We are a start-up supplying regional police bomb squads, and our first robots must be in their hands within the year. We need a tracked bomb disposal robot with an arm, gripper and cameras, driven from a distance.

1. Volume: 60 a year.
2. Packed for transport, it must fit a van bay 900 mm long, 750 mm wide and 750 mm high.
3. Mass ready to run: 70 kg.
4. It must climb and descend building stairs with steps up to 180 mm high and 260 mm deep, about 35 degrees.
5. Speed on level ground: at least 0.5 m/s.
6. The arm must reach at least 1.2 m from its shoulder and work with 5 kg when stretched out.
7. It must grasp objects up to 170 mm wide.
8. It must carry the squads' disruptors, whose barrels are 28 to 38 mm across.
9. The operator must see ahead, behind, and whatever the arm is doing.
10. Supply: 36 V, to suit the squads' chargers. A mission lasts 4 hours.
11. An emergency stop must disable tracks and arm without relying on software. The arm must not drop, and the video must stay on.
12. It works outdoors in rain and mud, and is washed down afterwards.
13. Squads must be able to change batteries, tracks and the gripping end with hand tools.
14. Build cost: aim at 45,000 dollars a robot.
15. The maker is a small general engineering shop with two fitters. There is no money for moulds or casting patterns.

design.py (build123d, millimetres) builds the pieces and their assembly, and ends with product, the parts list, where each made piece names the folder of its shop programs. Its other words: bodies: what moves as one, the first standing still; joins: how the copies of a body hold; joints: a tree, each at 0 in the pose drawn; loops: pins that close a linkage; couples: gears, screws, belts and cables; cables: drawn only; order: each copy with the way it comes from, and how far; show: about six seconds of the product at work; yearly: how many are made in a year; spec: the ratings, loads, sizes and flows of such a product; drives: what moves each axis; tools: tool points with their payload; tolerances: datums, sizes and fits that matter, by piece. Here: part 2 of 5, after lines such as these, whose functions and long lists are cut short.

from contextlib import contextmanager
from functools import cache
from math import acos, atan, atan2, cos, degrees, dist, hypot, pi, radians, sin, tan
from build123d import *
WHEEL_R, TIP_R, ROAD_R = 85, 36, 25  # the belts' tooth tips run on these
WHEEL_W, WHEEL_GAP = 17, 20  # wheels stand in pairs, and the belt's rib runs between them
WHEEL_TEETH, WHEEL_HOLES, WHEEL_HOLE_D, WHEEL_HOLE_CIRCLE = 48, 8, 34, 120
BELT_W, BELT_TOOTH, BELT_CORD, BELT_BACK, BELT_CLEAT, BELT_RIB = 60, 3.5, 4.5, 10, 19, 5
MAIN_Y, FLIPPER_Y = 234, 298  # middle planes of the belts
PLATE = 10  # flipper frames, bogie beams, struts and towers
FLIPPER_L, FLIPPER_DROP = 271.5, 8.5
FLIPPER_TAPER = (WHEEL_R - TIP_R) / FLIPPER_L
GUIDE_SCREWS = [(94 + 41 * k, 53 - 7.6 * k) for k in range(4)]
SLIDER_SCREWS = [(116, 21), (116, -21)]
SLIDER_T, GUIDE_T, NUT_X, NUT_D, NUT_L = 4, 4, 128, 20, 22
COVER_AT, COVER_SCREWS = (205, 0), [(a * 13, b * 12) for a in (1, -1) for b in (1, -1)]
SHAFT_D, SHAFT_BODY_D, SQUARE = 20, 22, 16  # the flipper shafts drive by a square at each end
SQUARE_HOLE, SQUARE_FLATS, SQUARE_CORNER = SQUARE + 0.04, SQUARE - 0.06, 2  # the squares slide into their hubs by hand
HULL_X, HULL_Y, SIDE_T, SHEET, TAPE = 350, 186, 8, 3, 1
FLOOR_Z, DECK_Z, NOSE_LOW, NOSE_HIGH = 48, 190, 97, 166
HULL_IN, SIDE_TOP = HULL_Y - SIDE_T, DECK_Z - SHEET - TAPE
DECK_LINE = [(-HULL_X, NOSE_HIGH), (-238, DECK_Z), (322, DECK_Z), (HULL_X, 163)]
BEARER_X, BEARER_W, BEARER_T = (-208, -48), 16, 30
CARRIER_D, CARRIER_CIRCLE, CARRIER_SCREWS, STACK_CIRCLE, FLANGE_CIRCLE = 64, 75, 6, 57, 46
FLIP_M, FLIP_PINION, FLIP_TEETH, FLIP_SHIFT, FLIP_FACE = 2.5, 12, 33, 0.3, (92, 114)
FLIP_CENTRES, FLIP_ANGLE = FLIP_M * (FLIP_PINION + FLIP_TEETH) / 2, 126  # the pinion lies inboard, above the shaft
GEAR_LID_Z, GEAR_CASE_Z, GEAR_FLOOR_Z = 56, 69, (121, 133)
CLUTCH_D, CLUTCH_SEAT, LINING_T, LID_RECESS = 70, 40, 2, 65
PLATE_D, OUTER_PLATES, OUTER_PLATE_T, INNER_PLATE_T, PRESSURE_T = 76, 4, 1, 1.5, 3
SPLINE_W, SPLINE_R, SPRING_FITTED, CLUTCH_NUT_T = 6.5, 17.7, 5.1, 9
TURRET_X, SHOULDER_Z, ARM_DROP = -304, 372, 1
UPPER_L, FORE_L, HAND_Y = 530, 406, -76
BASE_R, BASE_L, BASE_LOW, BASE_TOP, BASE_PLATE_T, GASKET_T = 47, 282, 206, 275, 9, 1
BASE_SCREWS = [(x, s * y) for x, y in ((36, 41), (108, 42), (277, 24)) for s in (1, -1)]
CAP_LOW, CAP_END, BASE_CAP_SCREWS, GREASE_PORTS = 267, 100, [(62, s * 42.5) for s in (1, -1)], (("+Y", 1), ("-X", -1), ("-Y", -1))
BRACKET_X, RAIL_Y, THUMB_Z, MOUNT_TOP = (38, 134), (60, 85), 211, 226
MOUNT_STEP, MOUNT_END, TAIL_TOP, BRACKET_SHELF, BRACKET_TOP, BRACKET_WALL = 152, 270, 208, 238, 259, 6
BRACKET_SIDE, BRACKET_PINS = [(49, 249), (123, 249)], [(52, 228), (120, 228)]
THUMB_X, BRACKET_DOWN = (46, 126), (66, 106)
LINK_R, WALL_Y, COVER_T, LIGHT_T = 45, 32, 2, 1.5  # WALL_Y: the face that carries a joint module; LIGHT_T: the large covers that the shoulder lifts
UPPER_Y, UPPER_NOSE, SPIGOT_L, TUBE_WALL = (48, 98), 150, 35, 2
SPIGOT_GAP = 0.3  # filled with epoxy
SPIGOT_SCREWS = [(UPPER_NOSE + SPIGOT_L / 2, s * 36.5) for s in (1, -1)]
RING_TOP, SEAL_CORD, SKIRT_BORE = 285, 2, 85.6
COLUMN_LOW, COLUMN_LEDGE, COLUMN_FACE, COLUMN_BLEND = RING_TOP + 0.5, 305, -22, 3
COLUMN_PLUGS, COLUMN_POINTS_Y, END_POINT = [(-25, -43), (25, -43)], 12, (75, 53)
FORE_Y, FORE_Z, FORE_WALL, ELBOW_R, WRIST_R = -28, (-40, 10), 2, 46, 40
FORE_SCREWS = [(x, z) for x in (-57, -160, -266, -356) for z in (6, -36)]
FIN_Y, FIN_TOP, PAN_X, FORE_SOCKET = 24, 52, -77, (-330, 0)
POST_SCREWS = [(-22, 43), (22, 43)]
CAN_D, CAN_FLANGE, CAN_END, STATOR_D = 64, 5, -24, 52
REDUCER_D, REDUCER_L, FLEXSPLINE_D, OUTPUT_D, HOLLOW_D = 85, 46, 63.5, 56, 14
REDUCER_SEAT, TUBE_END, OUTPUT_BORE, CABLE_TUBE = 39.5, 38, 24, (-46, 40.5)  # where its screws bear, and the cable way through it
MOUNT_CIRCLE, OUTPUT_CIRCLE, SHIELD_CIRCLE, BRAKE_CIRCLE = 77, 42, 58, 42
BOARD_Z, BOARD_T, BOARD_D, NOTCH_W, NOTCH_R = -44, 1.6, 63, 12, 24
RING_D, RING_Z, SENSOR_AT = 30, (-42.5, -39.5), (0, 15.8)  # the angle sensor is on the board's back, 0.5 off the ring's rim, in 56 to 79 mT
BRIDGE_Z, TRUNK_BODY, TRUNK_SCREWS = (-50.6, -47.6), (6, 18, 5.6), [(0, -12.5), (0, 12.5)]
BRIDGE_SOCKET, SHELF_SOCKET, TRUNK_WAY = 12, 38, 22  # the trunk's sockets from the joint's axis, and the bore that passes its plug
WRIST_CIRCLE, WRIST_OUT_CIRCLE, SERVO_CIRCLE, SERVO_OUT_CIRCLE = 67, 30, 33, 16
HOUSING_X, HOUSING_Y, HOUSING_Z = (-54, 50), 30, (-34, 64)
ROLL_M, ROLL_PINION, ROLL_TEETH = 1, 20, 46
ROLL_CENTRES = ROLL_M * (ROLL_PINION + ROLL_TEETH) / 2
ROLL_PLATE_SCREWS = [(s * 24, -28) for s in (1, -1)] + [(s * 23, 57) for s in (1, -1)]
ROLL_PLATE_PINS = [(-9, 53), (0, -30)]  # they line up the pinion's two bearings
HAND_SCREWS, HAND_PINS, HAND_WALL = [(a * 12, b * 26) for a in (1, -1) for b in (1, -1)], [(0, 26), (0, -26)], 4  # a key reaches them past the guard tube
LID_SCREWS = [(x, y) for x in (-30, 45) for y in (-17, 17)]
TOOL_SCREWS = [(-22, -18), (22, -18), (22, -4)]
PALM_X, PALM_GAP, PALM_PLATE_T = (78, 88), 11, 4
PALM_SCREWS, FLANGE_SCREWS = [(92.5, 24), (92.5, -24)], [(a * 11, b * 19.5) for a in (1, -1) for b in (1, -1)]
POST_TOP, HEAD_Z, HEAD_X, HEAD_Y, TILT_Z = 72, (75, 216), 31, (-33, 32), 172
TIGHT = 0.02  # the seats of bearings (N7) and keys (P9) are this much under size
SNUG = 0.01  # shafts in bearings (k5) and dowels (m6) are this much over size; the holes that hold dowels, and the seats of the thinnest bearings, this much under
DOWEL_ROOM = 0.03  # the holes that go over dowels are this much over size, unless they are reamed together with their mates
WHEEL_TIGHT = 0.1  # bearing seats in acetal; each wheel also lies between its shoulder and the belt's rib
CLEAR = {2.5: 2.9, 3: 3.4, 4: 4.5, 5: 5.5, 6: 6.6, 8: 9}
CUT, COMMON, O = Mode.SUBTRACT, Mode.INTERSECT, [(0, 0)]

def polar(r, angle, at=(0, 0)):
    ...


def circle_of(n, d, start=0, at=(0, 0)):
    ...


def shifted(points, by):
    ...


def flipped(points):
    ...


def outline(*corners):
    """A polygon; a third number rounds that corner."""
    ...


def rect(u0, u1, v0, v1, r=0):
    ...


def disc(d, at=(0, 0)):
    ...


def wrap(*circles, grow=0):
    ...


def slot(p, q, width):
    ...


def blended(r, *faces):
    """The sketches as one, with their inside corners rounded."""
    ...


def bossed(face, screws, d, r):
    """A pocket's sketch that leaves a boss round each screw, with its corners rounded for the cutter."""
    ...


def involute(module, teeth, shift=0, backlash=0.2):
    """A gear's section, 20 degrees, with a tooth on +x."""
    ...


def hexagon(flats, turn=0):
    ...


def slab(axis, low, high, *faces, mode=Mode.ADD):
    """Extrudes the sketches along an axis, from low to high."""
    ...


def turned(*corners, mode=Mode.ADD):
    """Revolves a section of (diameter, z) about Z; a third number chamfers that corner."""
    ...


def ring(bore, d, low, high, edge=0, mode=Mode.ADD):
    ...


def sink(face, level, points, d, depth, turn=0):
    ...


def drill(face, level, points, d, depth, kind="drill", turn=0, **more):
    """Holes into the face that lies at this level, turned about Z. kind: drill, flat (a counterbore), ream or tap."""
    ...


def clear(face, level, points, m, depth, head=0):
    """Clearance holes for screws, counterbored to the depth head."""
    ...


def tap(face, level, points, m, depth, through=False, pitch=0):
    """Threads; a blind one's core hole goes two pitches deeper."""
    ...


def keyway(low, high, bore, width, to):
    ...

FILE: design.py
@cache
def make_tip_wheel():
    with BuildPart() as part:
        turned((22, 0), (2 * TIP_R, 0, 0.5), (2 * TIP_R, WHEEL_W, 1), (63, WHEEL_W, 0.5), (63, 12), (26 - WHEEL_TIGHT, 12, 0.5), (26 - WHEEL_TIGHT, 4), (22, 4))
        drill("+Z", 12, circle_of(10, 48), 10, 12)
    return part.part


@cache
def make_road_wheel():
    with BuildPart() as part:
        turned((22, 0), (2 * ROAD_R, 0, 0.5), (2 * ROAD_R, WHEEL_W, 1.5), (26 - WHEEL_TIGHT, WHEEL_W, 0.5), (26 - WHEEL_TIGHT, 4), (22, 4))
    return part.part


AXLE_HALF = WHEEL_GAP / 2 + 12


@cache
def make_axle():  # a little shorter than its stack, which the end screws clamp
    with BuildPart() as part:
        ring(0, 9.98, 0.5 - AXLE_HALF, AXLE_HALF - 0.5, 0.5)
        tap("+Z", AXLE_HALF - 0.5, O, 5, 11)
        tap("-Z", 0.5 - AXLE_HALF, O, 5, 11)
        tap("+X", 5, O, 6, 10, True)
    return part.part


@cache
def make_long_spacer():
    with BuildPart() as part:
        ring(10.1, 15, 0, WHEEL_GAP / 2 + 4 - PLATE / 2)
    return part.part


@cache
def make_short_spacer():
    with BuildPart() as part:
        ring(10.1, 15, 0, WHEEL_GAP / 2 + 4 - PLATE / 2 - SLIDER_T)
    return part.part


@cache
def make_axle_cap():
    with BuildPart() as part:
        turned((5.5, 0), (15, 0), (15, 0.8), (25, 0.8), (25, 4, 1), (5.5, 4))
    return part.part


@cache
def make_tension_nut():
    with BuildPart() as part:
        ring(0, NUT_D, 0, NUT_L, 0.8)
        tap("+Z", NUT_L, O, 6, NUT_L, True)
        for turn in range(0, 360, 60):
            drill("+X", NUT_D / 2, [(0, NUT_L / 2)], 3.5, 4.5, "flat", turn)  # for a tommy bar
    return part.part


# Flippers: x runs from the hub to the tip
def rib_line(x):
    return (WHEEL_R - BELT_RIB - 1 - x * FLIPPER_TAPER) / cos(atan(FLIPPER_TAPER))


@cache
def make_flipper_frame():
    with BuildPart() as part:
        slab("Z", -PLATE / 2, PLATE / 2, wrap((0, 0, WHEEL_R - BELT_RIB - 6), (FLIPPER_L, 0, TIP_R - BELT_RIB - 6)))
        windows = [outline((60, 18, 4), (106, 18, 4), (106, 40, 4), (56, 52, 4)), outline((126, 19, 3), (166, 16, 3), (166, 29, 3), (126, 36, 3)), outline((178, 11, 3), (240, 11, 3), (240, 18, 2), (178, 26, 3))]
        slab("Z", -PLATE / 2, PLATE / 2, *windows, *(mirror_image(w) for w in windows), slot((44, 0), (96, 0), 22), mode=CUT)
        slab("Z", -PLATE / 2, PLATE / 2, *(disc(32, polar(50, a)) for a in (68, 113, 158, 202, 247, 292)), disc(29.2), mode=CUT)
        slab("Z", -PLATE / 2, PLATE / 2, slot((FLIPPER_L - 8, 0), (FLIPPER_L + 6, 0), 10.3), mode=CUT)
        slab("Z", -PLATE / 2, PLATE / 2, rect(112, FLIPPER_L - 10, -3.5, 3.5), mode=CUT)
        slab("Z", -PLATE / 2, PLATE / 2, rect(NUT_X, NUT_X + NUT_L + 0.4, -NUT_D / 2 - 0.5, NUT_D / 2 + 0.5), mode=CUT)
        tap("+Z", PLATE / 2, GUIDE_SCREWS + flipped(GUIDE_SCREWS) + SLIDER_SCREWS, 4, PLATE, True)
        tap("+Z", PLATE / 2, circle_of(4, FLANGE_CIRCLE, 45), 5, PLATE, True)
        drill("+Z", PLATE / 2, circle_of(2, FLANGE_CIRCLE), 5 - SNUG, PLATE, "ream")
    return part.part


def mirror_image(face):
    return face.mirror(Plane.XZ)


@cache
def make_guide_rail():
    with BuildPart() as part:
        slab("Z", -GUIDE_T / 2, GUIDE_T / 2, outline((80, rib_line(80) - 19, 2), (226, rib_line(226) - 15, 2), (229, rib_line(229) - 7, 3), (216, rib_line(216), 10), (90, rib_line(90), 10), (76, rib_line(76) - 8, 3)))
        clear("+Z", GUIDE_T / 2, GUIDE_SCREWS, 4, GUIDE_T)
    return part.part


@cache
def make_slider():
    with BuildPart() as part:
        half = [(100, 31, 5), (138, 31, 5), (146, 19, 3), (172, 19, 3), (176, 27, 2), (230, 18, 10), (FLIPPER_L + 16, 16, 14)]
        slab("Z", -SLIDER_T / 2, SLIDER_T / 2, outline(*half, *flipped(half)))
        slab("Z", -SLIDER_T / 2, SLIDER_T / 2, rect(NUT_X - 7, NUT_X + 44, -11, 11, 4), disc(17, (207, 0)), disc(10.2, (FLIPPER_L, 0)), mode=CUT)
        slab("Z", -SLIDER_T / 2, SLIDER_T / 2, *(slot((x - 6, y), (x + 8, y), CLEAR[4]) for x, y in SLIDER_SCREWS), *(disc(6, (134, y)) for x, y in SLIDER_SCREWS), mode=CUT)
        tap("+Z", SLIDER_T / 2, shifted(COVER_SCREWS, COVER_AT), 3, SLIDER_T, True)
    return part.part


@cache
def make_slider_cover():
    with BuildPart() as part:
        slab("Z", 0, SHEET, rect(-17, 17, -16, 16, 3))
        drill("+Z", SHEET, O, 12, SHEET)
        clear("+Z", SHEET, COVER_SCREWS, 3, SHEET)
    return part.part


def square_hole(low, high):
    half = SQUARE_HOLE / 2
    slab("Z", low, high, rect(-half, half, -half, half, SQUARE_CORNER), mode=CUT)


FLIPPER_HUB_Z, OUTER_BEARING_Z, SHAFT_END = 288, 324, 330.5


@cache
def make_flipper_hub():
    with BuildPart() as part:
        face = FLIPPER_Y + PLATE / 2
        turned((SQUARE, FLIPPER_HUB_Z), (25, FLIPPER_HUB_Z, 0.3), (25, face - PLATE - 1), (28.8, face - PLATE - 1, 1), (28.8, face), (58, face), (58, face + 4, 0.5), (28, face + 4),
               (28, OUTER_BEARING_Z), (25 + SNUG, OUTER_BEARING_Z), (25 + SNUG, SHAFT_END, 0.5), (SQUARE, SHAFT_END))
        square_hole(FLIPPER_HUB_Z, SHAFT_END)
        clear("+Z", face + 4, circle_of(4, FLANGE_CIRCLE, 45), 5, 4)
        drill("+Z", face + 4, circle_of(2, FLANGE_CIRCLE), 5 + SNUG, 4, "ream")
    return part.part


@cache
def make_outer_wheel():
    with BuildPart() as part:
        low = FLIPPER_Y + WHEEL_GAP / 2
        turned((33, 319), (158, 319), (158, low), (2 * WHEEL_R, low, 0.5), (2 * WHEEL_R, low + WHEEL_W - 2), (162, low + WHEEL_W - 2), (162, low + WHEEL_W, 0.5), (64, low + WHEEL_W), (64, 332, 1.5), (37 - WHEEL_TIGHT, 332, 0.5), (37 - WHEEL_TIGHT, OUTER_BEARING_Z), (33, OUTER_BEARING_Z))
        slab("Z", low, low + WHEEL_W, *(disc(WHEEL_HOLE_D, p) for p in circle_of(WHEEL_HOLES, WHEEL_HOLE_CIRCLE)), mode=CUT)
    return part.part


@cache
def make_hub_cap():
    with BuildPart() as part:
        turned((9, 331), (28, 331), (28, 332.5), (46, 332.5), (46, 337, 1), (33, 337, 0.5), (33, 335), (20, 335), (20, 334), (9, 334))
        drill("+Z", 335, circle_of(2, 26, 45), 3, 1.5, "flat")
    return part.part


SHAFT_SHOULDER = 279  # bears on the bearing in the hollow hub, which a circlip keeps in
INNER_SQUARE = {"half": (92, GEAR_FLOOR_Z[1]), "long": (-89, 8 - GEAR_LID_Z)}  # the two shafts meet in the clutch hub


def flipper_shaft(kind):
    low, high = INNER_SQUARE[kind]
    with BuildPart() as part:
        turned((0, low), (SHAFT_D, low, 1), (SHAFT_D, high + 1), (SHAFT_BODY_D, high + 1, 0.8), (SHAFT_BODY_D, SHAFT_SHOULDER), (SHAFT_D, SHAFT_SHOULDER), (SHAFT_D, SHAFT_END, 1), (0, SHAFT_END))
        flats = rect(-SHAFT_D, SHAFT_D, -SHAFT_D, SHAFT_D) - rect(-SQUARE_FLATS / 2, SQUARE_FLATS / 2, -SQUARE_FLATS / 2, SQUARE_FLATS / 2)
        for span in ((low, high), (FLIPPER_HUB_Z - 0.5, SHAFT_END)):
            slab("Z", *span, flats, mode=CUT)
        tap("+Z", SHAFT_END, O, 8, 20)
    return part.part


@cache
def make_half_shaft():
    return flipper_shaft("half")


@cache
def make_long_shaft():
    return flipper_shaft("long")


# Flipper drive: a closed, greased spur stage with a multi-plate slip clutch, piloted on the idle hub's carrier. The pinion lies on +x
PINION_AT = (FLIP_CENTRES, 0)
GEAR_CASE_SCREWS, GEAR_CASE_PINS = [polar(50.5, a) for a in (-95, -44, 44, 95)], [polar(56, a) for a in (-36, 36)]
FLIPPER_MOTOR_TAPS, ENCODER_SCREWS = ("+Z", 0, circle_of(4, 52, 45), 5, 10), [(0, -36), (0, 36)]
CLUTCH_PORT = polar(29.5, 60)  # a pin through it holds the nut while the motor turns the hub: so the clutch is set with the case shut


def gear_case_outline():
    return wrap((0, 0, 47.5), (*GEAR_CASE_SCREWS[0], 5.5), (*PINION_AT, 32), (*GEAR_CASE_SCREWS[-1], 5.5))


@cache
def make_gear_case():
    with BuildPart() as part:
        floor, back = GEAR_FLOOR_Z
        slab("Z", GEAR_CASE_Z, back, gear_case_outline())
        feet = circle_of(CARRIER_SCREWS, CARRIER_CIRCLE, FLIP_ANGLE)
        slab("Z", back, HULL_IN, blended(10.5, disc(CARRIER_D + 8), *(disc(12, p) for p in feet)))
        slab("Z", back, HULL_IN, disc(CARRIER_D), mode=CUT)
        slab("Z", GEAR_CASE_Z, floor, bossed(wrap((0, 0, 44.5), (*PINION_AT, 29)), GEAR_CASE_SCREWS + GEAR_CASE_PINS, 10, 10.5), mode=CUT)
        slab("Z", floor, floor + 7, disc(47 - TIGHT), mode=CUT)
        slab("Z", floor, back, disc(43), mode=CUT)
        slab("Z", floor, floor + 9, disc(37 - TIGHT, PINION_AT), mode=CUT)
        slab("Z", floor, floor + 10, disc(32, PINION_AT), mode=CUT)
        slab("Z", floor, back, disc(25, PINION_AT), mode=CUT)  # an anvil backs the inner ring through it while the pinion is pressed in
        tap("-Z", GEAR_CASE_Z, GEAR_CASE_SCREWS, 5, 14)
        drill("-Z", GEAR_CASE_Z, GEAR_CASE_PINS, 4 - SNUG, 10, "ream")
        tap("+Z", HULL_IN, feet, 5, 13)
    return part.part


@cache
def make_gear_lid():
    with BuildPart() as part:
        thick = GEAR_CASE_Z - GEAR_LID_Z
        slab("Z", GEAR_LID_Z, GEAR_CASE_Z, gear_case_outline())
        slab("Z", LID_RECESS, GEAR_CASE_Z, disc(66), mode=CUT)
        slab("Z", LID_RECESS - 7, LID_RECESS, disc(47 - TIGHT), mode=CUT)
        slab("Z", GEAR_CASE_Z - 7, GEAR_CASE_Z, disc(37 - TIGHT, PINION_AT), mode=CUT)
        slab("Z", GEAR_LID_Z, GEAR_CASE_Z, disc(42), disc(32, PINION_AT), mode=CUT)
        slab("Z", GEAR_LID_Z, GEAR_LID_Z + 3.5, disc(40, PINION_AT), mode=CUT)
        clear("+Z", GEAR_CASE_Z, shifted(FLIPPER_MOTOR_TAPS[2], PINION_AT), 5, thick, 5.2)
        clear("+Z", GEAR_CASE_Z, GEAR_CASE_SCREWS, 5, thick)
        drill("+Z", GEAR_CASE_Z, GEAR_CASE_PINS, 4 + DOWEL_ROOM, thick, "ream")
        tap("-Z", GEAR_LID_Z, ENCODER_SCREWS, 3, 7)
        tap("-Z", GEAR_LID_Z, [CLUTCH_PORT], 6, LID_RECESS - GEAR_LID_Z, True)
    return part.part


# The clutch runs in the case's grease. Eight faces of bronze on steel, at a mean radius of 30, slip at 200 Nm under 10.4 kN with a friction of 0.08,
# and bear 4 MPa at most. It is set by torque: a friction of 0.06 asks for 14 kN, under half the spring's travel. The flippers need under 170 Nm.
CLUTCH_FLANGE, PLATE_PITCH = FLIP_FACE[1] + LINING_T, OUTER_PLATE_T + INNER_PLATE_T
CLUTCH_RING_Z = FLIP_FACE[0] - OUTER_PLATES * PLATE_PITCH + INNER_PLATE_T - PRESSURE_T
BASKET_Z, PINION_FACE = CLUTCH_RING_Z + PRESSURE_T - 0.5, (FLIP_FACE[0] + 0.5, FLIP_FACE[1] + 1)
CLUTCH_THREAD = (LID_RECESS + 1, CLUTCH_RING_Z - 2)


@cache
def make_clutch_hub():
    with BuildPart() as part:
        journal, floor = 35 + SNUG, GEAR_FLOOR_Z[0]
        turned((SQUARE, 50), (28, 50, 0.5), (28, 57), (journal, 57, 0.5), (journal, LID_RECESS), (38, LID_RECESS), (CLUTCH_SEAT, CLUTCH_THREAD[0]), (CLUTCH_SEAT, CLUTCH_FLANGE),
               (CLUTCH_D, CLUTCH_FLANGE), (CLUTCH_D, floor - 1), (38, floor - 1), (38, floor), (journal, floor), (journal, 131, 0.5), (SQUARE, 131))
        for axis in "XY":  # four grooves turn the inner plates and the pressure ring
            for span in ((SPLINE_R, CLUTCH_SEAT), (-CLUTCH_SEAT, -SPLINE_R)):
                slab(axis, *span, slot((0, GEAR_LID_Z), (0, FLIP_FACE[0] + 1), SPLINE_W), mode=CUT)
        square_hole(50, 131)
    return part.part


@cache
def make_flipper_gear():  # its teeth run on beside the pinion as the basket of the outer plates
    with BuildPart() as part:
        low, high = FLIP_FACE
        slab("Z", BASKET_Z, high, involute(FLIP_M, FLIP_TEETH, -FLIP_SHIFT))
        turned((0, BASKET_Z), (PLATE_D + 0.6, BASKET_Z), (PLATE_D + 0.6, low), (41, low), (CLUTCH_SEAT + 0.06, low + 0.5), (CLUTCH_SEAT + 0.06, high - 0.5), (41, high), (0, high), mode=CUT)
    return part.part


@cache
def make_outer_plate():  # a lug lies in each gap of the gear's teeth
    with BuildPart() as part:
        lug = outline((37.5, -1.2), (42, -2.1), (42, 2.1), (37.5, 1.2))
        slab("Z", 0, OUTER_PLATE_T, disc(PLATE_D))
        slab("Z", 0, OUTER_PLATE_T, *(lug.rotate(Axis.Z, 360 * (k + 0.5) / FLIP_TEETH) for k in range(FLIP_TEETH)))
        slab("Z", 0, OUTER_PLATE_T, disc(CLUTCH_SEAT + 0.5), mode=CUT)
    return part.part


def splined_plate(thick):
    with BuildPart() as part:
        lug = rect(SPLINE_R + 0.2, CLUTCH_SEAT / 2 + 1, 0.1 - SPLINE_W / 2, SPLINE_W / 2 - 0.1)
        ring(CLUTCH_SEAT + 0.3, PLATE_D, 0, thick)
        slab("Z", 0, thick, *(lug.rotate(Axis.Z, a) for a in range(0, 360, 90)))
    return part.part


@cache
def make_inner_plate():
    return splined_plate(INNER_PLATE_T)


@cache
def make_clutch_lining():
    with BuildPart() as part:
        ring(CLUTCH_SEAT + 0.2, CLUTCH_D, 0, LINING_T)
    return part.part


@cache
def make_pressure_ring():
    return splined_plate(PRESSURE_T)


@cache
def make_disc_spring():  # 5.6 high when free and 4 when flat; as fitted it gives 10.4 kN
    with BuildPart() as part:
        turned((40.5, -SPRING_FITTED), (44, -SPRING_FITTED), (CLUTCH_D, -4), (CLUTCH_D, 0), (CLUTCH_D - 3.5, 0), (40.5, 4 - SPRING_FITTED))
    return part.part


@cache
def make_clutch_nut():
    with BuildPart() as part:
        turned((CLUTCH_SEAT, 0), (58, 0, 0.5), (58, 6), (50, CLUTCH_NUT_T), (CLUTCH_SEAT, CLUTCH_NUT_T))
        slab("Z", 0, CLUTCH_NUT_T, *(rect(26.5, 30, -3, 3).rotate(Axis.Z, a) for a in range(0, 360, 90)), mode=CUT)
    return part.part


HEX_DRIVE, HEX_DEPTH = 14, 24
FLIP_JOURNALS = (25 + SNUG, 20 + SNUG)  # the pinion's, in the lid and in the case; ground after hardening


@cache
def make_flipper_pinion():
    with BuildPart() as part:
        low, floor = GEAR_CASE_Z - 7, GEAR_FLOOR_Z[0]
        near, far = FLIP_JOURNALS
        turned((0, low), (near, low, 0.5), (near, floor), (far, floor), (far, floor + 9, 0.5), (0, floor + 9))
        slab("Z", *PINION_FACE, involute(FLIP_M, FLIP_PINION, FLIP_SHIFT))
        slab("Z", low, low + HEX_DEPTH, hexagon(HEX_DRIVE + 0.05), mode=CUT)
        drill("-Z", low, O, HEX_DRIVE, HEX_DEPTH + 3, "flat")
    return part.part


FLIPPER_MOTOR_L = 178


@cache
def make_flipper_motor():  # gearhead, motor, brake and encoder
    with BuildPart() as part:
        turned((0, -FLIPPER_MOTOR_L), (50, -FLIPPER_MOTOR_L, 2), (50, -148), (56, -148, 1), (56, -92), (62, -92, 1), (62, 0, 0.5), (39.95, 0), (39.95, 3), (17.2, 3), (17.2, -12), (0, -12))
        sink(*FLIPPER_MOTOR_TAPS)
    return part.part


@cache
def make_flipper_motor_shaft():
    with BuildPart() as part:
        ring(0, 17, -11.9, 5)
        slab("Z", 5, HEX_DEPTH + 5.8, hexagon(HEX_DRIVE))
    return part.part


@cache
def make_flipper_encoder():  # absolute; it reads the flippers' own angle, behind the clutch
    with BuildPart() as part:
        ring(0, 48, -10, 0)
        slab("Z", -3, 0, slot(*ENCODER_SCREWS, 8))
        turned((0, -10), (24, -10), (24, -6.5), (36, -6.5), (36, 0), (0, 0), mode=CUT)
        sink("+Z", 0, ENCODER_SCREWS, CLEAR[3], 3)
    return part.part


@cache
def make_flipper_encoder_ring():
    with BuildPart() as part:
        ring(28.05, 35, -6, -1)
    return part.part


# Joint module of turret, shoulder and elbow; its output is toward +z and the trunk's notch toward +x; its own leads take the notch at +y
MOUNT_HOLES, OUTPUT_HOLES = circle_of(6, MOUNT_CIRCLE, 30), circle_of(6, OUTPUT_CIRCLE, 30)
SHIELD_HOLES, BRAKE_HOLES = circle_of(4, SHIELD_CIRCLE, 45), circle_of(2, BRAKE_CIRCLE, 135)
MOUNT_PINS, OUTPUT_PINS, ENCODER_WAY = circle_of(2, MOUNT_CIRCLE), circle_of(3, OUTPUT_CIRCLE), (0, 30.5)  # coiled spring pins carry the torque
OUTPUT_TAPS = ("+Z", REDUCER_L, OUTPUT_HOLES, 5, 10)
NOTCH = (NOTCH_R, CAN_D, -NOTCH_W / 2, NOTCH_W / 2, 3.5)


def notches(second=90):
    return [rect(*NOTCH).rotate(Axis.Z, a) for a in (0, second)]


@cache
def make_motor_can():
    with BuildPart() as part:
        turned((21, 0), (REDUCER_D, 0, 0.5), (REDUCER_D, -CAN_FLANGE, 0.5), (CAN_D, -CAN_FLANGE), (CAN_D, CAN_END, 1), (STATOR_D + 0.05, CAN_END, 0.5), (STATOR_D + 0.05, -8), (48, -8), (48, -6), (24 - SNUG, -6, 0.3), (24 - SNUG, -1), (21, -1))
        clear("+Z", 0, MOUNT_HOLES, 4, CAN_FLANGE)
        drill("+Z", 0, MOUNT_PINS, 4 + SNUG, CAN_FLANGE, "ream")
        slab("Z", CAN_END, -CAN_FLANGE, slot(ENCODER_WAY, (0, CAN_D), 6.5), mode=CUT)
        drill("+Z", 0, [ENCODER_WAY], 6, CAN_FLANGE)  # passes the encoder's plug
        tap("-Z", CAN_END, SHIELD_HOLES, 3, 10)
    return part.part


@cache
def make_end_shield():
    with BuildPart() as part:
        turned((21, -30), (50, -30), (50, BOARD_Z, 0.5), (CAN_D, BOARD_Z, 0.5), (CAN_D, CAN_END), (STATOR_D, CAN_END), (STATOR_D, CAN_END + 1.5, 0.5), (46, CAN_END + 1.5), (46, CAN_END), (24 - SNUG, CAN_END, 0.3), (24 - SNUG, -29), (21, -29))
        slab("Z", BOARD_Z, CAN_END + 2, *notches(), mode=CUT)
        slab("Z", BOARD_Z, BOARD_Z + 1, *(disc(CAN_D + 2) - [rect(-3, 3, -CAN_D, CAN_D).rotate(Axis.Z, a) for a in (45, -45)]).faces(), mode=CUT)  # the board rests on four lands
        clear("-Z", BOARD_Z, SHIELD_HOLES, 3, CAN_END - BOARD_Z)
        tap("-Z", -30, BRAKE_HOLES, 3, 6, True)
    return part.part


@cache
def make_rotor_shaft():
    with BuildPart() as part:
        d = 15 + SNUG
        turned((11, -43, 0.5), (d, -43, 0.5), (d, CAN_END), (17.5, CAN_END, 0.5), (17.5, -6, 0.5), (d, -6), (d, 18, 0.5), (11, 18, 0.5))
        slab("Z", 3, 18, rect(6.7, 9, -6, 6), mode=CUT)  # drives the reducer's input
        slab("Z", -43, -31, rect(6.7, 9, -6, 6), mode=CUT)  # drives the brake disc
    return part.part


@cache
def make_cable_tube():  # keeps the harness off the spinning rotor shaft
    with BuildPart() as part:
        ring(8, 10, *CABLE_TUBE)
    return part.part


@cache
def make_post_liner():
    with BuildPart() as part:
        ring(6, 7.1, POST_TOP - 6.5, POST_TOP)
    return part.part


@cache
def make_tube_bush():  # its bell mouth covers the tube's rim
    with BuildPart() as part:
        turned((9.95, -2.5, 0.3), (12, -2.5), (12, 1.2, 0.4), (9.6, 1.2), (8.3, 0.8), (7.8, 0), (9.95, 0))
    return part.part

BRIDGE_FEET = [p for p in SHIELD_HOLES if p[0] > 0]


@cache
def make_socket_bridge():  # holds the trunk's socket over the driver board
    with BuildPart() as part:
        screws = shifted(TRUNK_SCREWS, (BRIDGE_SOCKET, 0))
        knees = [(BRIDGE_FEET[0][0], y) for x, y in screws]
        line = [BRIDGE_FEET[1], knees[0], *screws, knees[1], BRIDGE_FEET[0]]
        slab("Z", *BRIDGE_Z, blended(3.2, *(slot(p, q, 6) for p, q in zip(line, line[1:]))))
        slab("Z", BRIDGE_Z[1], BOARD_Z - BOARD_T, *(disc(6, p) for p in BRIDGE_FEET))
        clear("+Z", BOARD_Z - BOARD_T, BRIDGE_FEET, 3, BOARD_Z - BOARD_T - BRIDGE_Z[0])
        tap("+Z", BRIDGE_Z[1], screws, 3, BRIDGE_Z[1] - BRIDGE_Z[0], True)
    return part.part


def trunk_nose(mode):
    """One corner is cut off as the key."""
    slab("X", -1, TRUNK_BODY[0] / 2, outline((-8, 0.8), (8, 0.8), (8, 4.8), (-6, 4.8), (-8, 2.8)), mode=mode)


@cache
def make_trunk_socket():  # its mouth is toward +x
    with BuildPart() as part:
        length, width, height = TRUNK_BODY
        slab("Z", 0, height, rect(-length / 2, length / 2, -width / 2, width / 2))
        slab("Z", 0, 3, slot(*TRUNK_SCREWS, length))
        sink("+Z", 3, TRUNK_SCREWS, CLEAR[3], 3)
        trunk_nose(CUT)
    return part.part


@cache
def make_trunk_plug():
    with BuildPart() as part:
        length, width, height = TRUNK_BODY
        slab("Z", 0.2, height, rect(length / 2, 1.5 * length, -width / 2, width / 2))
        trunk_nose(Mode.ADD)
    return part.part


def flatted_ring(bore, d, low, high):
    with BuildPart() as part:
        ring(bore, d, low, high)
        slab("Z", low, high, rect(6.72, 8, -4, 4))
    return part.part


@cache
def make_stator():
    with BuildPart() as part:
        turned((31, -20), (31, -9), (34, -9), (34, -7), (46, -7), (46, -8), (STATOR_D, -8), (STATOR_D, -20), (45, -20), (45, -22.5), (34, -22.5), (34, -20))
    return part.part


@cache
def make_rotor():
    with BuildPart() as part:
        ring(17.55, 30, -21, -8)
    return part.part


@cache
def make_brake():  # applied by its springs
    with BuildPart() as part:
        turned((17, -30), (48, -30), (48, -34), (35, -34), (35, -37), (17, -37))
        sink("-Z", -34, BRAKE_HOLES, CLEAR[3], 4)
    return part.part


@cache
def make_brake_disc():
    return flatted_ring(15.05, 34, -39.5, -37.2)


@cache
def make_encoder_ring():
    with BuildPart() as part:
        ring(15.05, RING_D, *RING_Z)
    return part.part


@cache
def make_driver_board():
    with BuildPart() as part:
        ring(HOLLOW_D, BOARD_D, 0, BOARD_T)
        slab("Z", 0, BOARD_T, *notches(-90), mode=CUT)  # it lies face down
        sink("+Z", BOARD_T, SHIELD_HOLES, 3.2, BOARD_T)
    return part.part


@cache
def make_reducer_case():  # circular spline, and the outer race of the crossed rollers, which run on a circle of 62
    with BuildPart() as part:
        bore, top = FLEXSPLINE_D + 0.5, REDUCER_L - 2
        turned((bore, 0), (REDUCER_D, 0, 0.5), (REDUCER_D, top, 0.5), (OUTPUT_D + 0.1, top), (OUTPUT_D + 0.1, 30.2), (bore, 30.2))
        slab("Z", REDUCER_SEAT, top, *(slot(p, (2 * p[0], 2 * p[1]), 7.6) for p in MOUNT_HOLES), mode=CUT)
        sink("+Z", REDUCER_SEAT, MOUNT_HOLES, CLEAR[4], REDUCER_SEAT)
        sink("-Z", 0, MOUNT_PINS, 4 + SNUG, 6)
    return part.part


@cache
def make_reducer_output():  # flexspline and output flange
    with BuildPart() as part:
        cup = FLEXSPLINE_D - 1.6
        turned((cup, 2), (FLEXSPLINE_D, 2), (FLEXSPLINE_D, 30), (OUTPUT_D, 30), (OUTPUT_D, REDUCER_L, 0.5), (OUTPUT_BORE, REDUCER_L), (OUTPUT_BORE, TUBE_END), (10.05, TUBE_END), (10.05, 27), (cup, 27))
        sink(*OUTPUT_TAPS)
        sink("+Z", REDUCER_L, OUTPUT_PINS, 5 + SNUG, 6)
    return part.part


@cache
def make_reducer_input():  # wave generator, with the first stage inside the flexspline's cup
    return flatted_ring(15.05, FLEXSPLINE_D - 1.8, 3, 24)


# Arm base, about the turret's axis
TURRET_SEAT, BASE_GLAND = 238, (BASE_L - 34, 234)
BASE_WAY, FOOT_BORE = (20, 70, -8, 8), 67
TURRET_FACE = TURRET_SEAT + CAN_FLANGE + REDUCER_L


def base_outline():
    return outline((-BASE_R, -BASE_R, BASE_R), (BASE_L, -BASE_R, 6), (BASE_L, BASE_R, 6), (-BASE_R, BASE_R, BASE_R))


def base_room():
    half = [(48, 36, 11), (132, 36, 11), (146, 43, 11), (BASE_L - 10, 43, 11)]
    return outline(*half, *flipped(half))


@cache
def make_arm_base():
    with BuildPart() as part:
        slab("Z", BASE_LOW, BASE_TOP, base_outline())
        for s in (1, -1):
            slab("X", 140, BASE_L, outline((s * BASE_R, BASE_TOP - 16), (s * BASE_R, BASE_TOP), (s * (BASE_R - 16), BASE_TOP)), mode=CUT)
        slab("Z", CAP_LOW, BASE_TOP, rect(-BASE_R, CAP_END, -BASE_R, BASE_R), mode=CUT)
        slab("Z", TURRET_SEAT, BASE_TOP, disc(REDUCER_D + 1), mode=CUT)
        slab("Z", BASE_LOW, TURRET_SEAT, disc(CAN_D + 0.1), mode=CUT)
        slab("Z", BASE_LOW, CAP_LOW - 3, rect(48, BASE_L - 10, -30, 30, 11), mode=CUT)
        slab("Z", BASE_LOW, BASE_TOP - 4, rect(CAP_END + 4, BASE_L - 10, -30, 30, 11), mode=CUT)
        slab("Z", BASE_LOW, BASE_TOP - 17, base_room(), mode=CUT)
        slab("Z", BASE_LOW, BASE_LOW + 14, rect(*BASE_WAY), mode=CUT)  # cable way
        tap("+Z", TURRET_SEAT, MOUNT_HOLES, 4, 12)
        tap("+Z", CAP_LOW, BASE_CAP_SCREWS, 3, 7)
        drill("+Z", TURRET_SEAT, MOUNT_PINS, 4 - SNUG, 7, "ream")
        tap("-Z", BASE_LOW, BASE_SCREWS, 4, 10)
        for face, s in (("+Y", 1), ("-Y", -1)):
            tap(face, s * BASE_R, BRACKET_SIDE, 5, 7.5)
            drill(face, s * BASE_R, BRACKET_PINS, 5 - SNUG, 7, "ream")
        drill("-Y", -BASE_R, [BASE_GLAND], 16.5, 4)
    return part.part


CAP_NOTCH, PORT_Z, PORT_R = 3.5, (CAP_LOW + BASE_TOP) / 2, BASE_R - 0.3


@cache
def make_base_cap():
    with BuildPart() as part:
        slab("Z", CAP_LOW, BASE_TOP, outline((-BASE_R, -BASE_R, BASE_R), (CAP_END, -BASE_R), (CAP_END, BASE_R), (-BASE_R, BASE_R, BASE_R)))
        slab("Z", CAP_LOW, BASE_TOP, disc(REDUCER_D + 0.2), mode=CUT)
        slab("Z", BASE_TOP - CAP_NOTCH, BASE_TOP, *(slot((x, y), (x, 2 * y), 7) for x, y in BASE_CAP_SCREWS), mode=CUT)
        clear("+Z", BASE_TOP - CAP_NOTCH, BASE_CAP_SCREWS, 3, BASE_TOP - CAP_NOTCH - CAP_LOW)
        for face, s in GREASE_PORTS:  # they grease the turret's seal
            drill(face, s * BASE_R, [(0, PORT_Z)], 6, BASE_R - PORT_R, "flat")
            tap(face, s * PORT_R, [(0, PORT_Z)], 3, PORT_R - REDUCER_D / 2, True)
    return part.part


SEAL_FLOOR = COLUMN_LOW - 0.8 * SEAL_CORD


@cache
def make_turret_ring():  # stands still, and holds the O-ring on which the column's skirt runs
    with BuildPart() as part:
        bore, rebate = REDUCER_D + 0.1, REDUCER_D + 2.4 * SEAL_CORD
        turned((bore, BASE_TOP, 0.5), (92, BASE_TOP), (92, RING_TOP, 0.5), (rebate, RING_TOP), (rebate, SEAL_FLOOR), (bore, SEAL_FLOOR))
    return part.part


PLATE_TOP = BASE_LOW - GASKET_T
FOOT_TOP = PLATE_TOP - BASE_PLATE_T


@cache
def make_base_plate():
    with BuildPart() as part:
        slab("Z", FOOT_TOP, PLATE_TOP, base_outline())
        slab("Z", FOOT_TOP + 3, PLATE_TOP, base_room(), mode=CUT)
        slab("Z", FOOT_TOP + 3, PLATE_TOP, rect(*BASE_WAY), mode=CUT)
        slab("Z", FOOT_TOP, PLATE_TOP, disc(FOOT_BORE), mode=CUT)
        slab("Z", FOOT_TOP, FOOT_TOP + 4, disc(72.1), mode=CUT)
        clear("-Z", FOOT_TOP, BASE_SCREWS, 4, BASE_PLATE_T, 4.5)
    return part.part


@cache
def make_base_gasket():
    with BuildPart() as part:
        slab("Z", PLATE_TOP, BASE_LOW, base_outline())
        for opening in (base_room(), rect(*BASE_WAY), disc(FOOT_BORE)):
            slab("Z", PLATE_TOP, BASE_LOW, opening, mode=CUT)
        clear("+Z", BASE_LOW, BASE_SCREWS, 4, GASKET_T)
    return part.part


@cache
def make_foot():  # closes the turret's motor, and clears the deck's slope
    with BuildPart() as part:
        turned((0, 168), (72, 168), (72, FOOT_TOP + 4, 0.5), (FOOT_BORE, FOOT_TOP + 4), (FOOT_BORE, 186), (0, 186))
        slab("Y", -40, 40, outline(*shifted(DECK_LINE[:2], (-TURRET_X, 0.8)), (66, 160), (-46, 160)), mode=CUT)
    return part.part


@cache
def make_base_bracket():  # the far one is the same
    with BuildPart() as part:
        half = (BRACKET_X[1] - BRACKET_X[0]) / 2
        back = BASE_R + BRACKET_WALL
        slab("X", -half, half, outline((BASE_R, 201), (RAIL_Y[0] - 0.2, 201), (RAIL_Y[0] - 0.2, MOUNT_TOP), (RAIL_Y[1], MOUNT_TOP), (RAIL_Y[1], BRACKET_SHELF), (back, BRACKET_SHELF), (back, BRACKET_TOP), (BASE_R, BRACKET_TOP)))
        slab("Y", back, RAIL_Y[1], blended(5.5, rect(-half, half, MOUNT_TOP, BRACKET_SHELF), rect(-4, 4, MOUNT_TOP, BRACKET_TOP)))
        slab("X", -half, half, outline((back, BRACKET_TOP), (RAIL_Y[1], BRACKET_SHELF), (RAIL_Y[1], BRACKET_TOP)), mode=CUT)  # leaves a gusset
        slab("Y", RAIL_Y[1] - 12, RAIL_Y[1], *(disc(12, (x - sum(BRACKET_X) / 2, MOUNT_TOP - 0.5)) for x in THUMB_X), mode=CUT)
        middle = (-sum(BRACKET_X) / 2, 0)
        clear("+Y", back, shifted(BRACKET_SIDE, middle), 5, BRACKET_WALL)
        drill("-Y", BASE_R, shifted(BRACKET_PINS, middle), 5 + SNUG, 7, "ream")
        clear("+Z", BRACKET_SHELF, shifted([(x, sum(RAIL_Y) / 2) for x in BRACKET_DOWN], middle), 5, BRACKET_SHELF - MOUNT_TOP)
        tap("+Y", RAIL_Y[0] - 0.2, [(s * (THUMB_X[1] - THUMB_X[0]) / 2, THUMB_Z) for s in (1, -1)], 6, 12.8, True)
    return part.part


@cache
def make_mount_rail():
    with BuildPart() as part:
        half = (RAIL_Y[1] - RAIL_Y[0]) / 2
        slab("Y", -half, half, outline((BRACKET_X[0], DECK_Z), (MOUNT_END, DECK_Z), (MOUNT_END, TAIL_TOP), (MOUNT_STEP, TAIL_TOP), (MOUNT_STEP, MOUNT_TOP), (BRACKET_X[0], MOUNT_TOP)))
        first, second = (x - TURRET_X for x in BEARER_X)
        slab("Z", DECK_Z, TAIL_TOP - 5, *(rect(*span, 4 - half, half - 4, 7.5) for span in ((BRACKET_X[0] + 4, first - 9), (first + 9, second - 9))), mode=CUT)
        for x, top in zip(BEARER_X, (MOUNT_TOP, TAIL_TOP)):
            clear("+Z", top, [(x - TURRET_X, 0)], 6, top - DECK_Z, 7)
        tap("+Z", MOUNT_TOP, [(x, 0) for x in BRACKET_DOWN], 5, 11)
        clear("+Y", half, [(sum(BRACKET_X) / 2 + s * (THUMB_X[1] - THUMB_X[0]) / 2, THUMB_Z) for s in (1, -1)], 6, 2 * half)
    return part.part


@cache
def make_thumb_screw():
    with BuildPart() as part:
        turned((0, -36), (6, -36, 0.7), (6, 0), (13, 0), (13, 8), (24, 8, 0.5), (24, 16, 1), (0, 16))
        drill("+Z", 16, O, 6.5, 3, "flat")
    return part.part


COLUMN_SCREWS, DISC_TOP = [polar(38.5, a) for a in (72, 90, 108, 228, 270, 312)], TURRET_FACE + 8
COLUMN_PINS, COLUMN_COVER, COLUMN_COVER_D = [polar(38.5, a) for a in (195, 345)], circle_of(6, 71, 30), 77
COLUMN_POINTS = (("+Z", 1, (0, COLUMN_POINTS_Y)), ("-X", -1, (COLUMN_POINTS_Y, 0)), ("+X", 1, (COLUMN_POINTS_Y, 0)))  # threads for accessories, blanked by screws


@cache
def make_turret_disc():  # inside the column's skirt
    with BuildPart() as part:
        low, d = TURRET_FACE - 1.5, SKIRT_BORE - 0.05
        turned((TRUNK_WAY, TURRET_FACE), (OUTPUT_D + 0.05, TURRET_FACE), (OUTPUT_D + 0.05, low, 0.3), (d, low, 0.5), (d, DISC_TOP, 0.5), (TRUNK_WAY, DISC_TOP, 1))
        clear("+Z", DISC_TOP, OUTPUT_HOLES, 5, DISC_TOP - TURRET_FACE)
        drill("+Z", DISC_TOP, OUTPUT_PINS, 5 - SNUG, DISC_TOP - TURRET_FACE, "ream")
        tap("+Z", DISC_TOP, COLUMN_SCREWS, 4, DISC_TOP - low, True)
        drill("+Z", DISC_TOP, COLUMN_PINS, 4 - SNUG, DISC_TOP - low, "ream")
    return part.part


@cache
def make_column():  # from the shoulder's axis
    with BuildPart() as part:
        low, foot, ledge = (z - SHOULDER_Z for z in (COLUMN_LOW, DISC_TOP, COLUMN_LEDGE))
        slab("Y", COLUMN_FACE, 0, outline((-LINK_R, ledge), (LINK_R, ledge), (LINK_R, LINK_R, LINK_R), (-LINK_R, LINK_R, LINK_R)))
        fillet(part.faces().sort_by(Axis.Y)[0].edges().sort_by(Axis.Z)[1:], COLUMN_BLEND)
        slab("Z", ledge, LINK_R, disc(2 * LINK_R), mode=COMMON)
        neck = blended(6.5, disc(2 * LINK_R), rect(-24, 24, ledge - 1, 0), rect(-LINK_R, LINK_R, low, ledge))
        slab("Y", 0, WALL_Y, (neck & rect(-LINK_R - 1, LINK_R + 1, ledge, LINK_R + 1)).face())
        slab("Z", low, ledge, disc(2 * LINK_R))
        slab("Y", COLUMN_FACE, WALL_Y, disc(CAN_D + 0.1), mode=CUT)  # the driver board comes out through it
        slab("Y", COLUMN_FACE, COLUMN_FACE + COVER_T, disc(COLUMN_COVER_D + 0.6), mode=CUT)
        slab("Z", low, foot, disc(SKIRT_BORE), mode=CUT)
        slab("Z", foot, foot + 4, disc(56), mode=CUT)
        drill("-Z", foot + 4, O, TRUNK_WAY, 44)
        drill("-Y", COLUMN_FACE, COLUMN_PLUGS, 9.5, 12, "flat")
        for face, s, p in COLUMN_POINTS:
            drill(face, s * LINK_R, [p], 6, 0.5, "flat")
            tap(face, s * (LINK_R - 0.5), [p], 3, 7.5)
        tap("+Y", WALL_Y, circle_of(6, MOUNT_CIRCLE), 4, 12)
        drill("+Y", WALL_Y, circle_of(2, MOUNT_CIRCLE, 90), 4 - SNUG, 7, "ream")
        drill("-Z", foot, COLUMN_PINS, 4 + SNUG, 10, "ream")
        tap("-Y", COLUMN_FACE + COVER_T, COLUMN_COVER, 3, 5.5)
        clear("-Z", foot, COLUMN_SCREWS, 4, ledge - foot)
    return part.part


@cache
def make_column_cover():
    with BuildPart() as part:
        slab("Y", 0, COVER_T, disc(COLUMN_COVER_D))
        clear("+Y", COVER_T, COLUMN_COVER, 3, COVER_T)
    return part.part


# Upper arm: two like ends on a tube
OUTPUT_Y = WALL_Y + CAN_FLANGE + REDUCER_L
SHELF_Y, END_BACK, END_WALL = OUTPUT_Y + 6, UPPER_Y[1] - TUBE_WALL, 2.5
END_COVER = [polar(41.5, a) for a in (120, 180, 240)] + [(x, s * 41.5) for x in (60, UPPER_NOSE - 8) for s in (1, -1)]


def end_outline(r=LINK_R, nose=UPPER_NOSE):
    return outline((-r, -r, r), (nose, -r), (nose, r), (-r, r, r))


def end_room(corner, *round_what):
    return bossed(end_outline(LINK_R - END_WALL, UPPER_NOSE - 4) - list(round_what), END_COVER, 7, corner)


@cache
def make_arm_end():
    with BuildPart() as part:
        back, inner = END_BACK, LINK_R - TUBE_WALL - SPIGOT_GAP
        slab("Y", UPPER_Y[0], back, end_outline())
        slab("Y", WALL_Y + 1, UPPER_Y[0], disc(2 * LINK_R))
        slab("Y", UPPER_Y[0] + TUBE_WALL + SPIGOT_GAP, back, rect(UPPER_NOSE, UPPER_NOSE + SPIGOT_L, -inner, inner))
        slab("Y", WALL_Y + 1, OUTPUT_Y - 1.5, disc(REDUCER_D + 1), mode=CUT)
        slab("Y", WALL_Y + 1, OUTPUT_Y, disc(OUTPUT_D + 0.05), mode=CUT)
        slab("Y", SHELF_Y, back, end_room(7.5), mode=CUT)
        slab("Y", UPPER_Y[0] + END_WALL, back, end_room(10.5, disc(2 * LINK_R + 2)), mode=CUT)
        slab("Y", UPPER_Y[0] + 5, back, rect(UPPER_NOSE - 20, UPPER_NOSE + SPIGOT_L, -31, 31), mode=CUT)
        slab("Y", OUTPUT_Y, SHELF_Y, disc(OUTPUT_BORE), mode=CUT)
        clear("+Y", SHELF_Y, OUTPUT_HOLES, 5, 6)
        drill("+Y", SHELF_Y, OUTPUT_PINS, 5 - SNUG, 6, "ream")
        tap("+Y", back, END_COVER, 3, 8)
        tap("+Y", SHELF_Y, shifted(TRUNK_SCREWS, (SHELF_SOCKET, 0)), 3, 4)
        for face, s in (("+Z", 1), ("-Z", -1)):
            tap(face, s * LINK_R, [END_POINT], 3, 7, True)  # for a cable clip, blanked by a screw
        tap("+Y", back, SPIGOT_SCREWS, 5, 10)
        tap("-Y", UPPER_Y[0] + TUBE_WALL + SPIGOT_GAP, SPIGOT_SCREWS, 5, 10)
    return part.part


@cache
def make_end_cover():
    with BuildPart() as part:
        slab("Y", 0, LIGHT_T, end_outline())
        clear("+Y", LIGHT_T, END_COVER, 3, LIGHT_T)
    return part.part


@cache
def make_end_gasket():
    with BuildPart() as part:
        slab("Y", 0, GASKET_T, end_outline())
        slab("Y", 0, GASKET_T, end_outline(LINK_R - 8, UPPER_NOSE - 6), mode=CUT)
        clear("+Y", GASKET_T, END_COVER, 3, GASKET_T)
    return part.part


TUBE_SCREWS = SPIGOT_SCREWS + [(UPPER_L - x, z) for x, z in SPIGOT_SCREWS]


@cache
def make_arm_tube():
    with BuildPart() as part:
        slab("X", UPPER_NOSE, UPPER_L - UPPER_NOSE, rect(*UPPER_Y, -LINK_R, LINK_R))
        slab("X", UPPER_NOSE, UPPER_L - UPPER_NOSE, rect(UPPER_Y[0] + TUBE_WALL, UPPER_Y[1] - TUBE_WALL, TUBE_WALL - LINK_R, LINK_R - TUBE_WALL), mode=CUT)
        clear("+Y", UPPER_Y[1], TUBE_SCREWS, 5, TUBE_WALL)
        clear("-Y", UPPER_Y[0], TUBE_SCREWS, 5, TUBE_WALL)
    return part.part


# Forearm, from the elbow's axis
ELBOW_SCREWS = [polar(42, a) for a in (0, 90, 270)]
FORE_COVER = FORE_SCREWS + ELBOW_SCREWS
WRIST_SEAT, WRIST_FLANGE_D, FIN_SCREWS = -22, 74, shifted(POST_SCREWS, (PAN_X, 0))
WRIST_HOLES = circle_of(6, WRIST_CIRCLE, 30, (-FORE_L, 0))


def forearm_outline():
    return blended(6.5, rect(-FORE_L, 0, *FORE_Z), disc(2 * ELBOW_R), disc(2 * WRIST_R, (-FORE_L, 0)))


@cache
def make_forearm():
    with BuildPart() as part:
        slab("Y", FORE_Y, WALL_Y, forearm_outline())
        slab("Y", -FIN_Y, FIN_Y, blended(5.5, disc(2 * ELBOW_R), rect(-230, 0, 0, FORE_Z[1]), outline((-186, FORE_Z[1]), (-186, 5), (0, 5), (0, 30), (-46, FIN_TOP), (-128, FIN_TOP))))
        floor, wrist = WALL_Y - FORE_WALL, (-FORE_L, 0)
        channel = rect(-FORE_L, 0, FORE_Z[0] + FORE_WALL, FORE_Z[1] - FORE_WALL) - [disc(2 * ELBOW_R), disc(2 * WRIST_R - 1, wrist)]
        slab("Y", FORE_Y, floor, bossed(channel, FORE_SCREWS, 6.5, 6.5), mode=CUT)
        fin = outline((-182.5, FORE_Z[1]), (-46, FORE_Z[1]), (-46, FIN_TOP - FORE_WALL), (-127.5, FIN_TOP - FORE_WALL)) - [rect(x - 5, x + 5, z, FIN_TOP) for x, z in FIN_SCREWS]
        slab("Y", FORE_WALL - FIN_Y, FIN_Y, bossed(fin, FIN_SCREWS, 10, 5.5), mode=CUT)
        slab("Y", FORE_Y, WALL_Y, disc(CAN_D + 0.1), mode=CUT)  # the driver board comes out through it
        slab("Y", FORE_Y, WALL_Y - 16, bossed(disc(2 * (ELBOW_R - FORE_WALL)), ELBOW_SCREWS, 6.5, 6.5), mode=CUT)
        slab("Y", FORE_Y, WALL_Y - 16, rect(-70, -25, -24, -3), mode=CUT)  # cable way
        slab("Y", FORE_Y, floor, bossed(disc(WRIST_FLANGE_D - 2, wrist), WRIST_HOLES, 6.6, 6.5), mode=CUT)
        slab("Y", FORE_Y, WRIST_SEAT, disc(WRIST_FLANGE_D + 0.2, wrist), mode=CUT)
        slab("Y", FORE_Y, floor, rect(-FORE_L, 66 - FORE_L, -13, 0), mode=CUT)  # cable way
        tap("+Y", WALL_Y, MOUNT_HOLES, 4, 12)
        drill("+Y", WALL_Y, MOUNT_PINS, 4 - SNUG, 7, "ream")
        tap("-Y", WRIST_SEAT, WRIST_HOLES, 3, 9)
        tap("-Y", FORE_Y, FORE_COVER, 3, 8)
        for face, s in (("+Y", 1), ("-Y", -1)):
            tap(face, s * FIN_Y, FIN_SCREWS, 5, 10)
        drill("-Y", -FIN_Y, [(-126, 43)], 6, FORE_WALL)
        drill("+Z", FORE_Z[1], [FORE_SOCKET], 16.5, FORE_WALL)
    return part.part


@cache
def make_forearm_cover():
    with BuildPart() as part:
        slab("Y", 0, LIGHT_T, forearm_outline())
        slab("Y", 0, LIGHT_T, disc(WRIST_FLANGE_D + 0.4, (-FORE_L, 0)), mode=CUT)
        clear("+Y", LIGHT_T, FORE_COVER, 3, LIGHT_T)
    return part.part


WRIST_TAPS = ("+Z", 12, circle_of(4, WRIST_OUT_CIRCLE, 45), 5, 12)


@cache
def make_wrist_actuator():
    with BuildPart() as part:
        turned((12, -36), (60, -36, 1), (60, 0), (WRIST_FLANGE_D, 0), (WRIST_FLANGE_D, 5, 0.5), (44.1, 5), (44.1, -4), (12, -4))
        sink("+Z", 5, circle_of(6, WRIST_CIRCLE, 30), CLEAR[3], 5)
    return part.part


@cache
def make_wrist_output():
    with BuildPart() as part:
        ring(12, 44, -3.95, 12, 0.5)
        sink(*WRIST_TAPS)
    return part.part


# Hand: x runs from the wrist's axis to the jaws
WRIST_FACE = WRIST_SEAT - 12 - HAND_Y
BOX_SECTION, BOX_END = (-24, 24, -26, 62), -134
BOX_SCREW_X, PLATE_BACK, PLATE_WAY = -61.5, -65, (7, 53)  # the leads pass above the roll gears, in a way of their own
PLUG_AT, PLUG_SCREWS, GUARD_D = (0, 31), [(a * 10, b * 10) for a in (1, -1) for b in (1, -1)], 40
ROLL_HOLES = circle_of(4, 28, 45, (0, ROLL_CENTRES))
GEAR_ROOM, PINION_BEARINGS, ROLL_KEY_Z = -37, (-60, -37), -46  # the pinion stands between two bearings, which take 310 and 525 N at the peak torque
SLIP_SCREWS, GEAR_WEB = [(-10, 0), (10, 0)], -42


@cache
def make_wrist_flange():  # stays on the actuator when the hand is taken off
    with BuildPart() as part:
        thick = WRIST_FACE - HOUSING_Y
        slab("Y", HOUSING_Y, WRIST_FACE, blended(7.5, rect(-18, 18, -32, 32, 6), disc(47)))
        slab("Y", WRIST_FACE, WRIST_FACE + 1.5, disc(46.6))
        slab("Y", WRIST_FACE, WRIST_FACE + 1.5, disc(44.05), mode=CUT)
        drill("+Y", WRIST_FACE, O, 12, thick)
        clear("-Y", HOUSING_Y, WRIST_TAPS[2], 5, thick, 5.2)
        tap("-Y", HOUSING_Y, HAND_SCREWS, 5, thick, True)
        drill("-Y", HOUSING_Y, HAND_PINS, 5 - SNUG, thick, "ream")
    return part.part


@cache
def make_wrist_housing():
    with BuildPart() as part:
        top, pinion, inner = HOUSING_Z[1] - COVER_T, (0, ROLL_CENTRES), (2 - HOUSING_Y, HOUSING_Y - HAND_WALL)
        slab("X", *HOUSING_X, outline((-HOUSING_Y, HOUSING_Z[0]), (HOUSING_Y, HOUSING_Z[0]), (HOUSING_Y, top - 1), (HOUSING_Y - 1, top), (1 - HOUSING_Y, top), (-HOUSING_Y, top - 1)))
        slab("X", *HOUSING_X, disc(GUARD_D + 0.1), mode=CUT)
        slab("X", HOUSING_X[1] - 7, HOUSING_X[1], disc(47 - TIGHT), mode=CUT)
        slab("X", HOUSING_X[0], -29, disc(47 - TIGHT), mode=CUT)
        slab("X", HOUSING_X[0], GEAR_ROOM, blended(3, disc(52), rect(-28, 28, -24, 45.5, 6.5)), mode=CUT)
        slab("X", GEAR_ROOM, GEAR_ROOM + 5, disc(16 - SNUG, pinion), mode=CUT)
        slab("Z", -23, top, rect(-26.5, 41, *inner, 9.5), mode=CUT)
        slab("Z", HOUSING_Z[0] + 2, top, rect(-17, 17, *inner, 9.5), mode=CUT)
        slab("Z", 26, top, rect(20, HOUSING_X[1] - 2, -13, 13, 6.5), mode=CUT)
        drill("-X", GEAR_ROOM + 5, [pinion], 14, 5.5)
        drill("+Y", HOUSING_Y, O, 12, HAND_WALL)
        drill("-Y", -HOUSING_Y, HAND_SCREWS, 9.5, 2 * HOUSING_Y - HAND_WALL, "flat")
        clear("+Y", HOUSING_Y, HAND_SCREWS, 5, HAND_WALL)
        drill("+Y", HOUSING_Y, HAND_PINS, 5 + DOWEL_ROOM, HAND_WALL, "ream")
        drill("-X", HOUSING_X[0], [PLATE_WAY], 11.5, 30)  # cable way
        drill("-X", HOUSING_X[0], ROLL_PLATE_PINS, 4 - SNUG, 13, "ream")
        tap("-X", HOUSING_X[0], ROLL_PLATE_SCREWS, 3, 8)
        tap("+Z", top, LID_SCREWS, 3, 7)
        tap("-Z", HOUSING_Z[0], TOOL_SCREWS, 5, 11, True)
    return part.part


@cache
def make_guard_tube():  # keeps the hand's leads off the roll shaft
    with BuildPart() as part:
        ring(GUARD_D - 2, GUARD_D, -28.5, HOUSING_X[1] - 7.5)
    return part.part


@cache
def make_wrist_lid():
    with BuildPart() as part:
        slab("Z", 0, COVER_T, rect(-34, HOUSING_X[1], 1 - HOUSING_Y, HOUSING_Y - 1, 3))
        clear("+Z", COVER_T, LID_SCREWS, 3, COVER_T)
    return part.part


@cache
def make_hand_drive():
    with BuildPart() as part:
        slab("Z", 0, 22, rect(0, 24, -21, 21, 3))
    return part.part


ROLL_GEAR_HOLES = circle_of(4, 25, 45)


@cache
def make_roll_shaft():  # along z
    with BuildPart() as part:
        turned((0, -36), (35 + SNUG, -36, 0.5), (35 + SNUG, HOUSING_X[1]), (37.5, HOUSING_X[1]), (37.5, 72), (54, 72), (54, PALM_X[0], 0.5), (0, PALM_X[0]))
        drill("+Z", PALM_X[0], O, 29, 96, "flat")
        drill("-Z", -36, O, 12, 18, "ream")
        tap("-Z", -36, ROLL_GEAR_HOLES, 4, 10)
        clear("+Z", PALM_X[0], FLANGE_SCREWS, 4, 6)
    return part.part


@cache
def make_roll_gear():
    with BuildPart() as part:
        slab("Z", -47, -39, involute(ROLL_M, ROLL_TEETH, backlash=0.1))
        turned((0, -39), (38, -39), (38, -36), (11.97, -36), (11.97, -33, 0.3), (0, -33))
        turned((0, -47), (37, -47), (37, GEAR_WEB), (8, GEAR_WEB), (8, -33), (0, -33), mode=CUT)
        clear("-Z", GEAR_WEB, ROLL_GEAR_HOLES, 4, 6)
    return part.part


@cache
def make_roll_pinion():
    with BuildPart() as part:
        slab("Z", -47.5, -38.5, involute(ROLL_M, ROLL_PINION, backlash=0.1))
        ring(0, 17, -53.5, -47.5)
        drill("+Z", -38.5, O, 8, 15, "ream")
        keyway(-53.5, -38.5, 8, 3, 5.4)
        tap("-X", -8.5, [(0, -50.5)], 4, 5, True)
    return part.part


ROLL_MOTOR_TAPS = ("+Z", 0, circle_of(4, 28, 45), 3, 7)


@cache
def make_roll_motor():  # gearhead, flat motor with its encoder, and spring-applied brake
    with BuildPart() as part:
        turned((0, -58), (26, -58, 1), (26, -44), (33, -44, 1), (33, -28), (36, -28), (36, 0, 0.5), (19.95, 0), (19.95, 2), (8.2, 2), (8.2, -8), (0, -8))
        sink(*ROLL_MOTOR_TAPS)
    return part.part


@cache
def make_roll_motor_shaft():
    with BuildPart() as part:
        ring(0, 7.99, -7.9, GEAR_ROOM + 5 - PLATE_BACK, 0.3)
        slab("X", 2.2, 4, slot(*((0, ROLL_KEY_Z - PLATE_BACK + e * 5.5) for e in (1, -1)), 3 - TIGHT), mode=CUT)
    return part.part
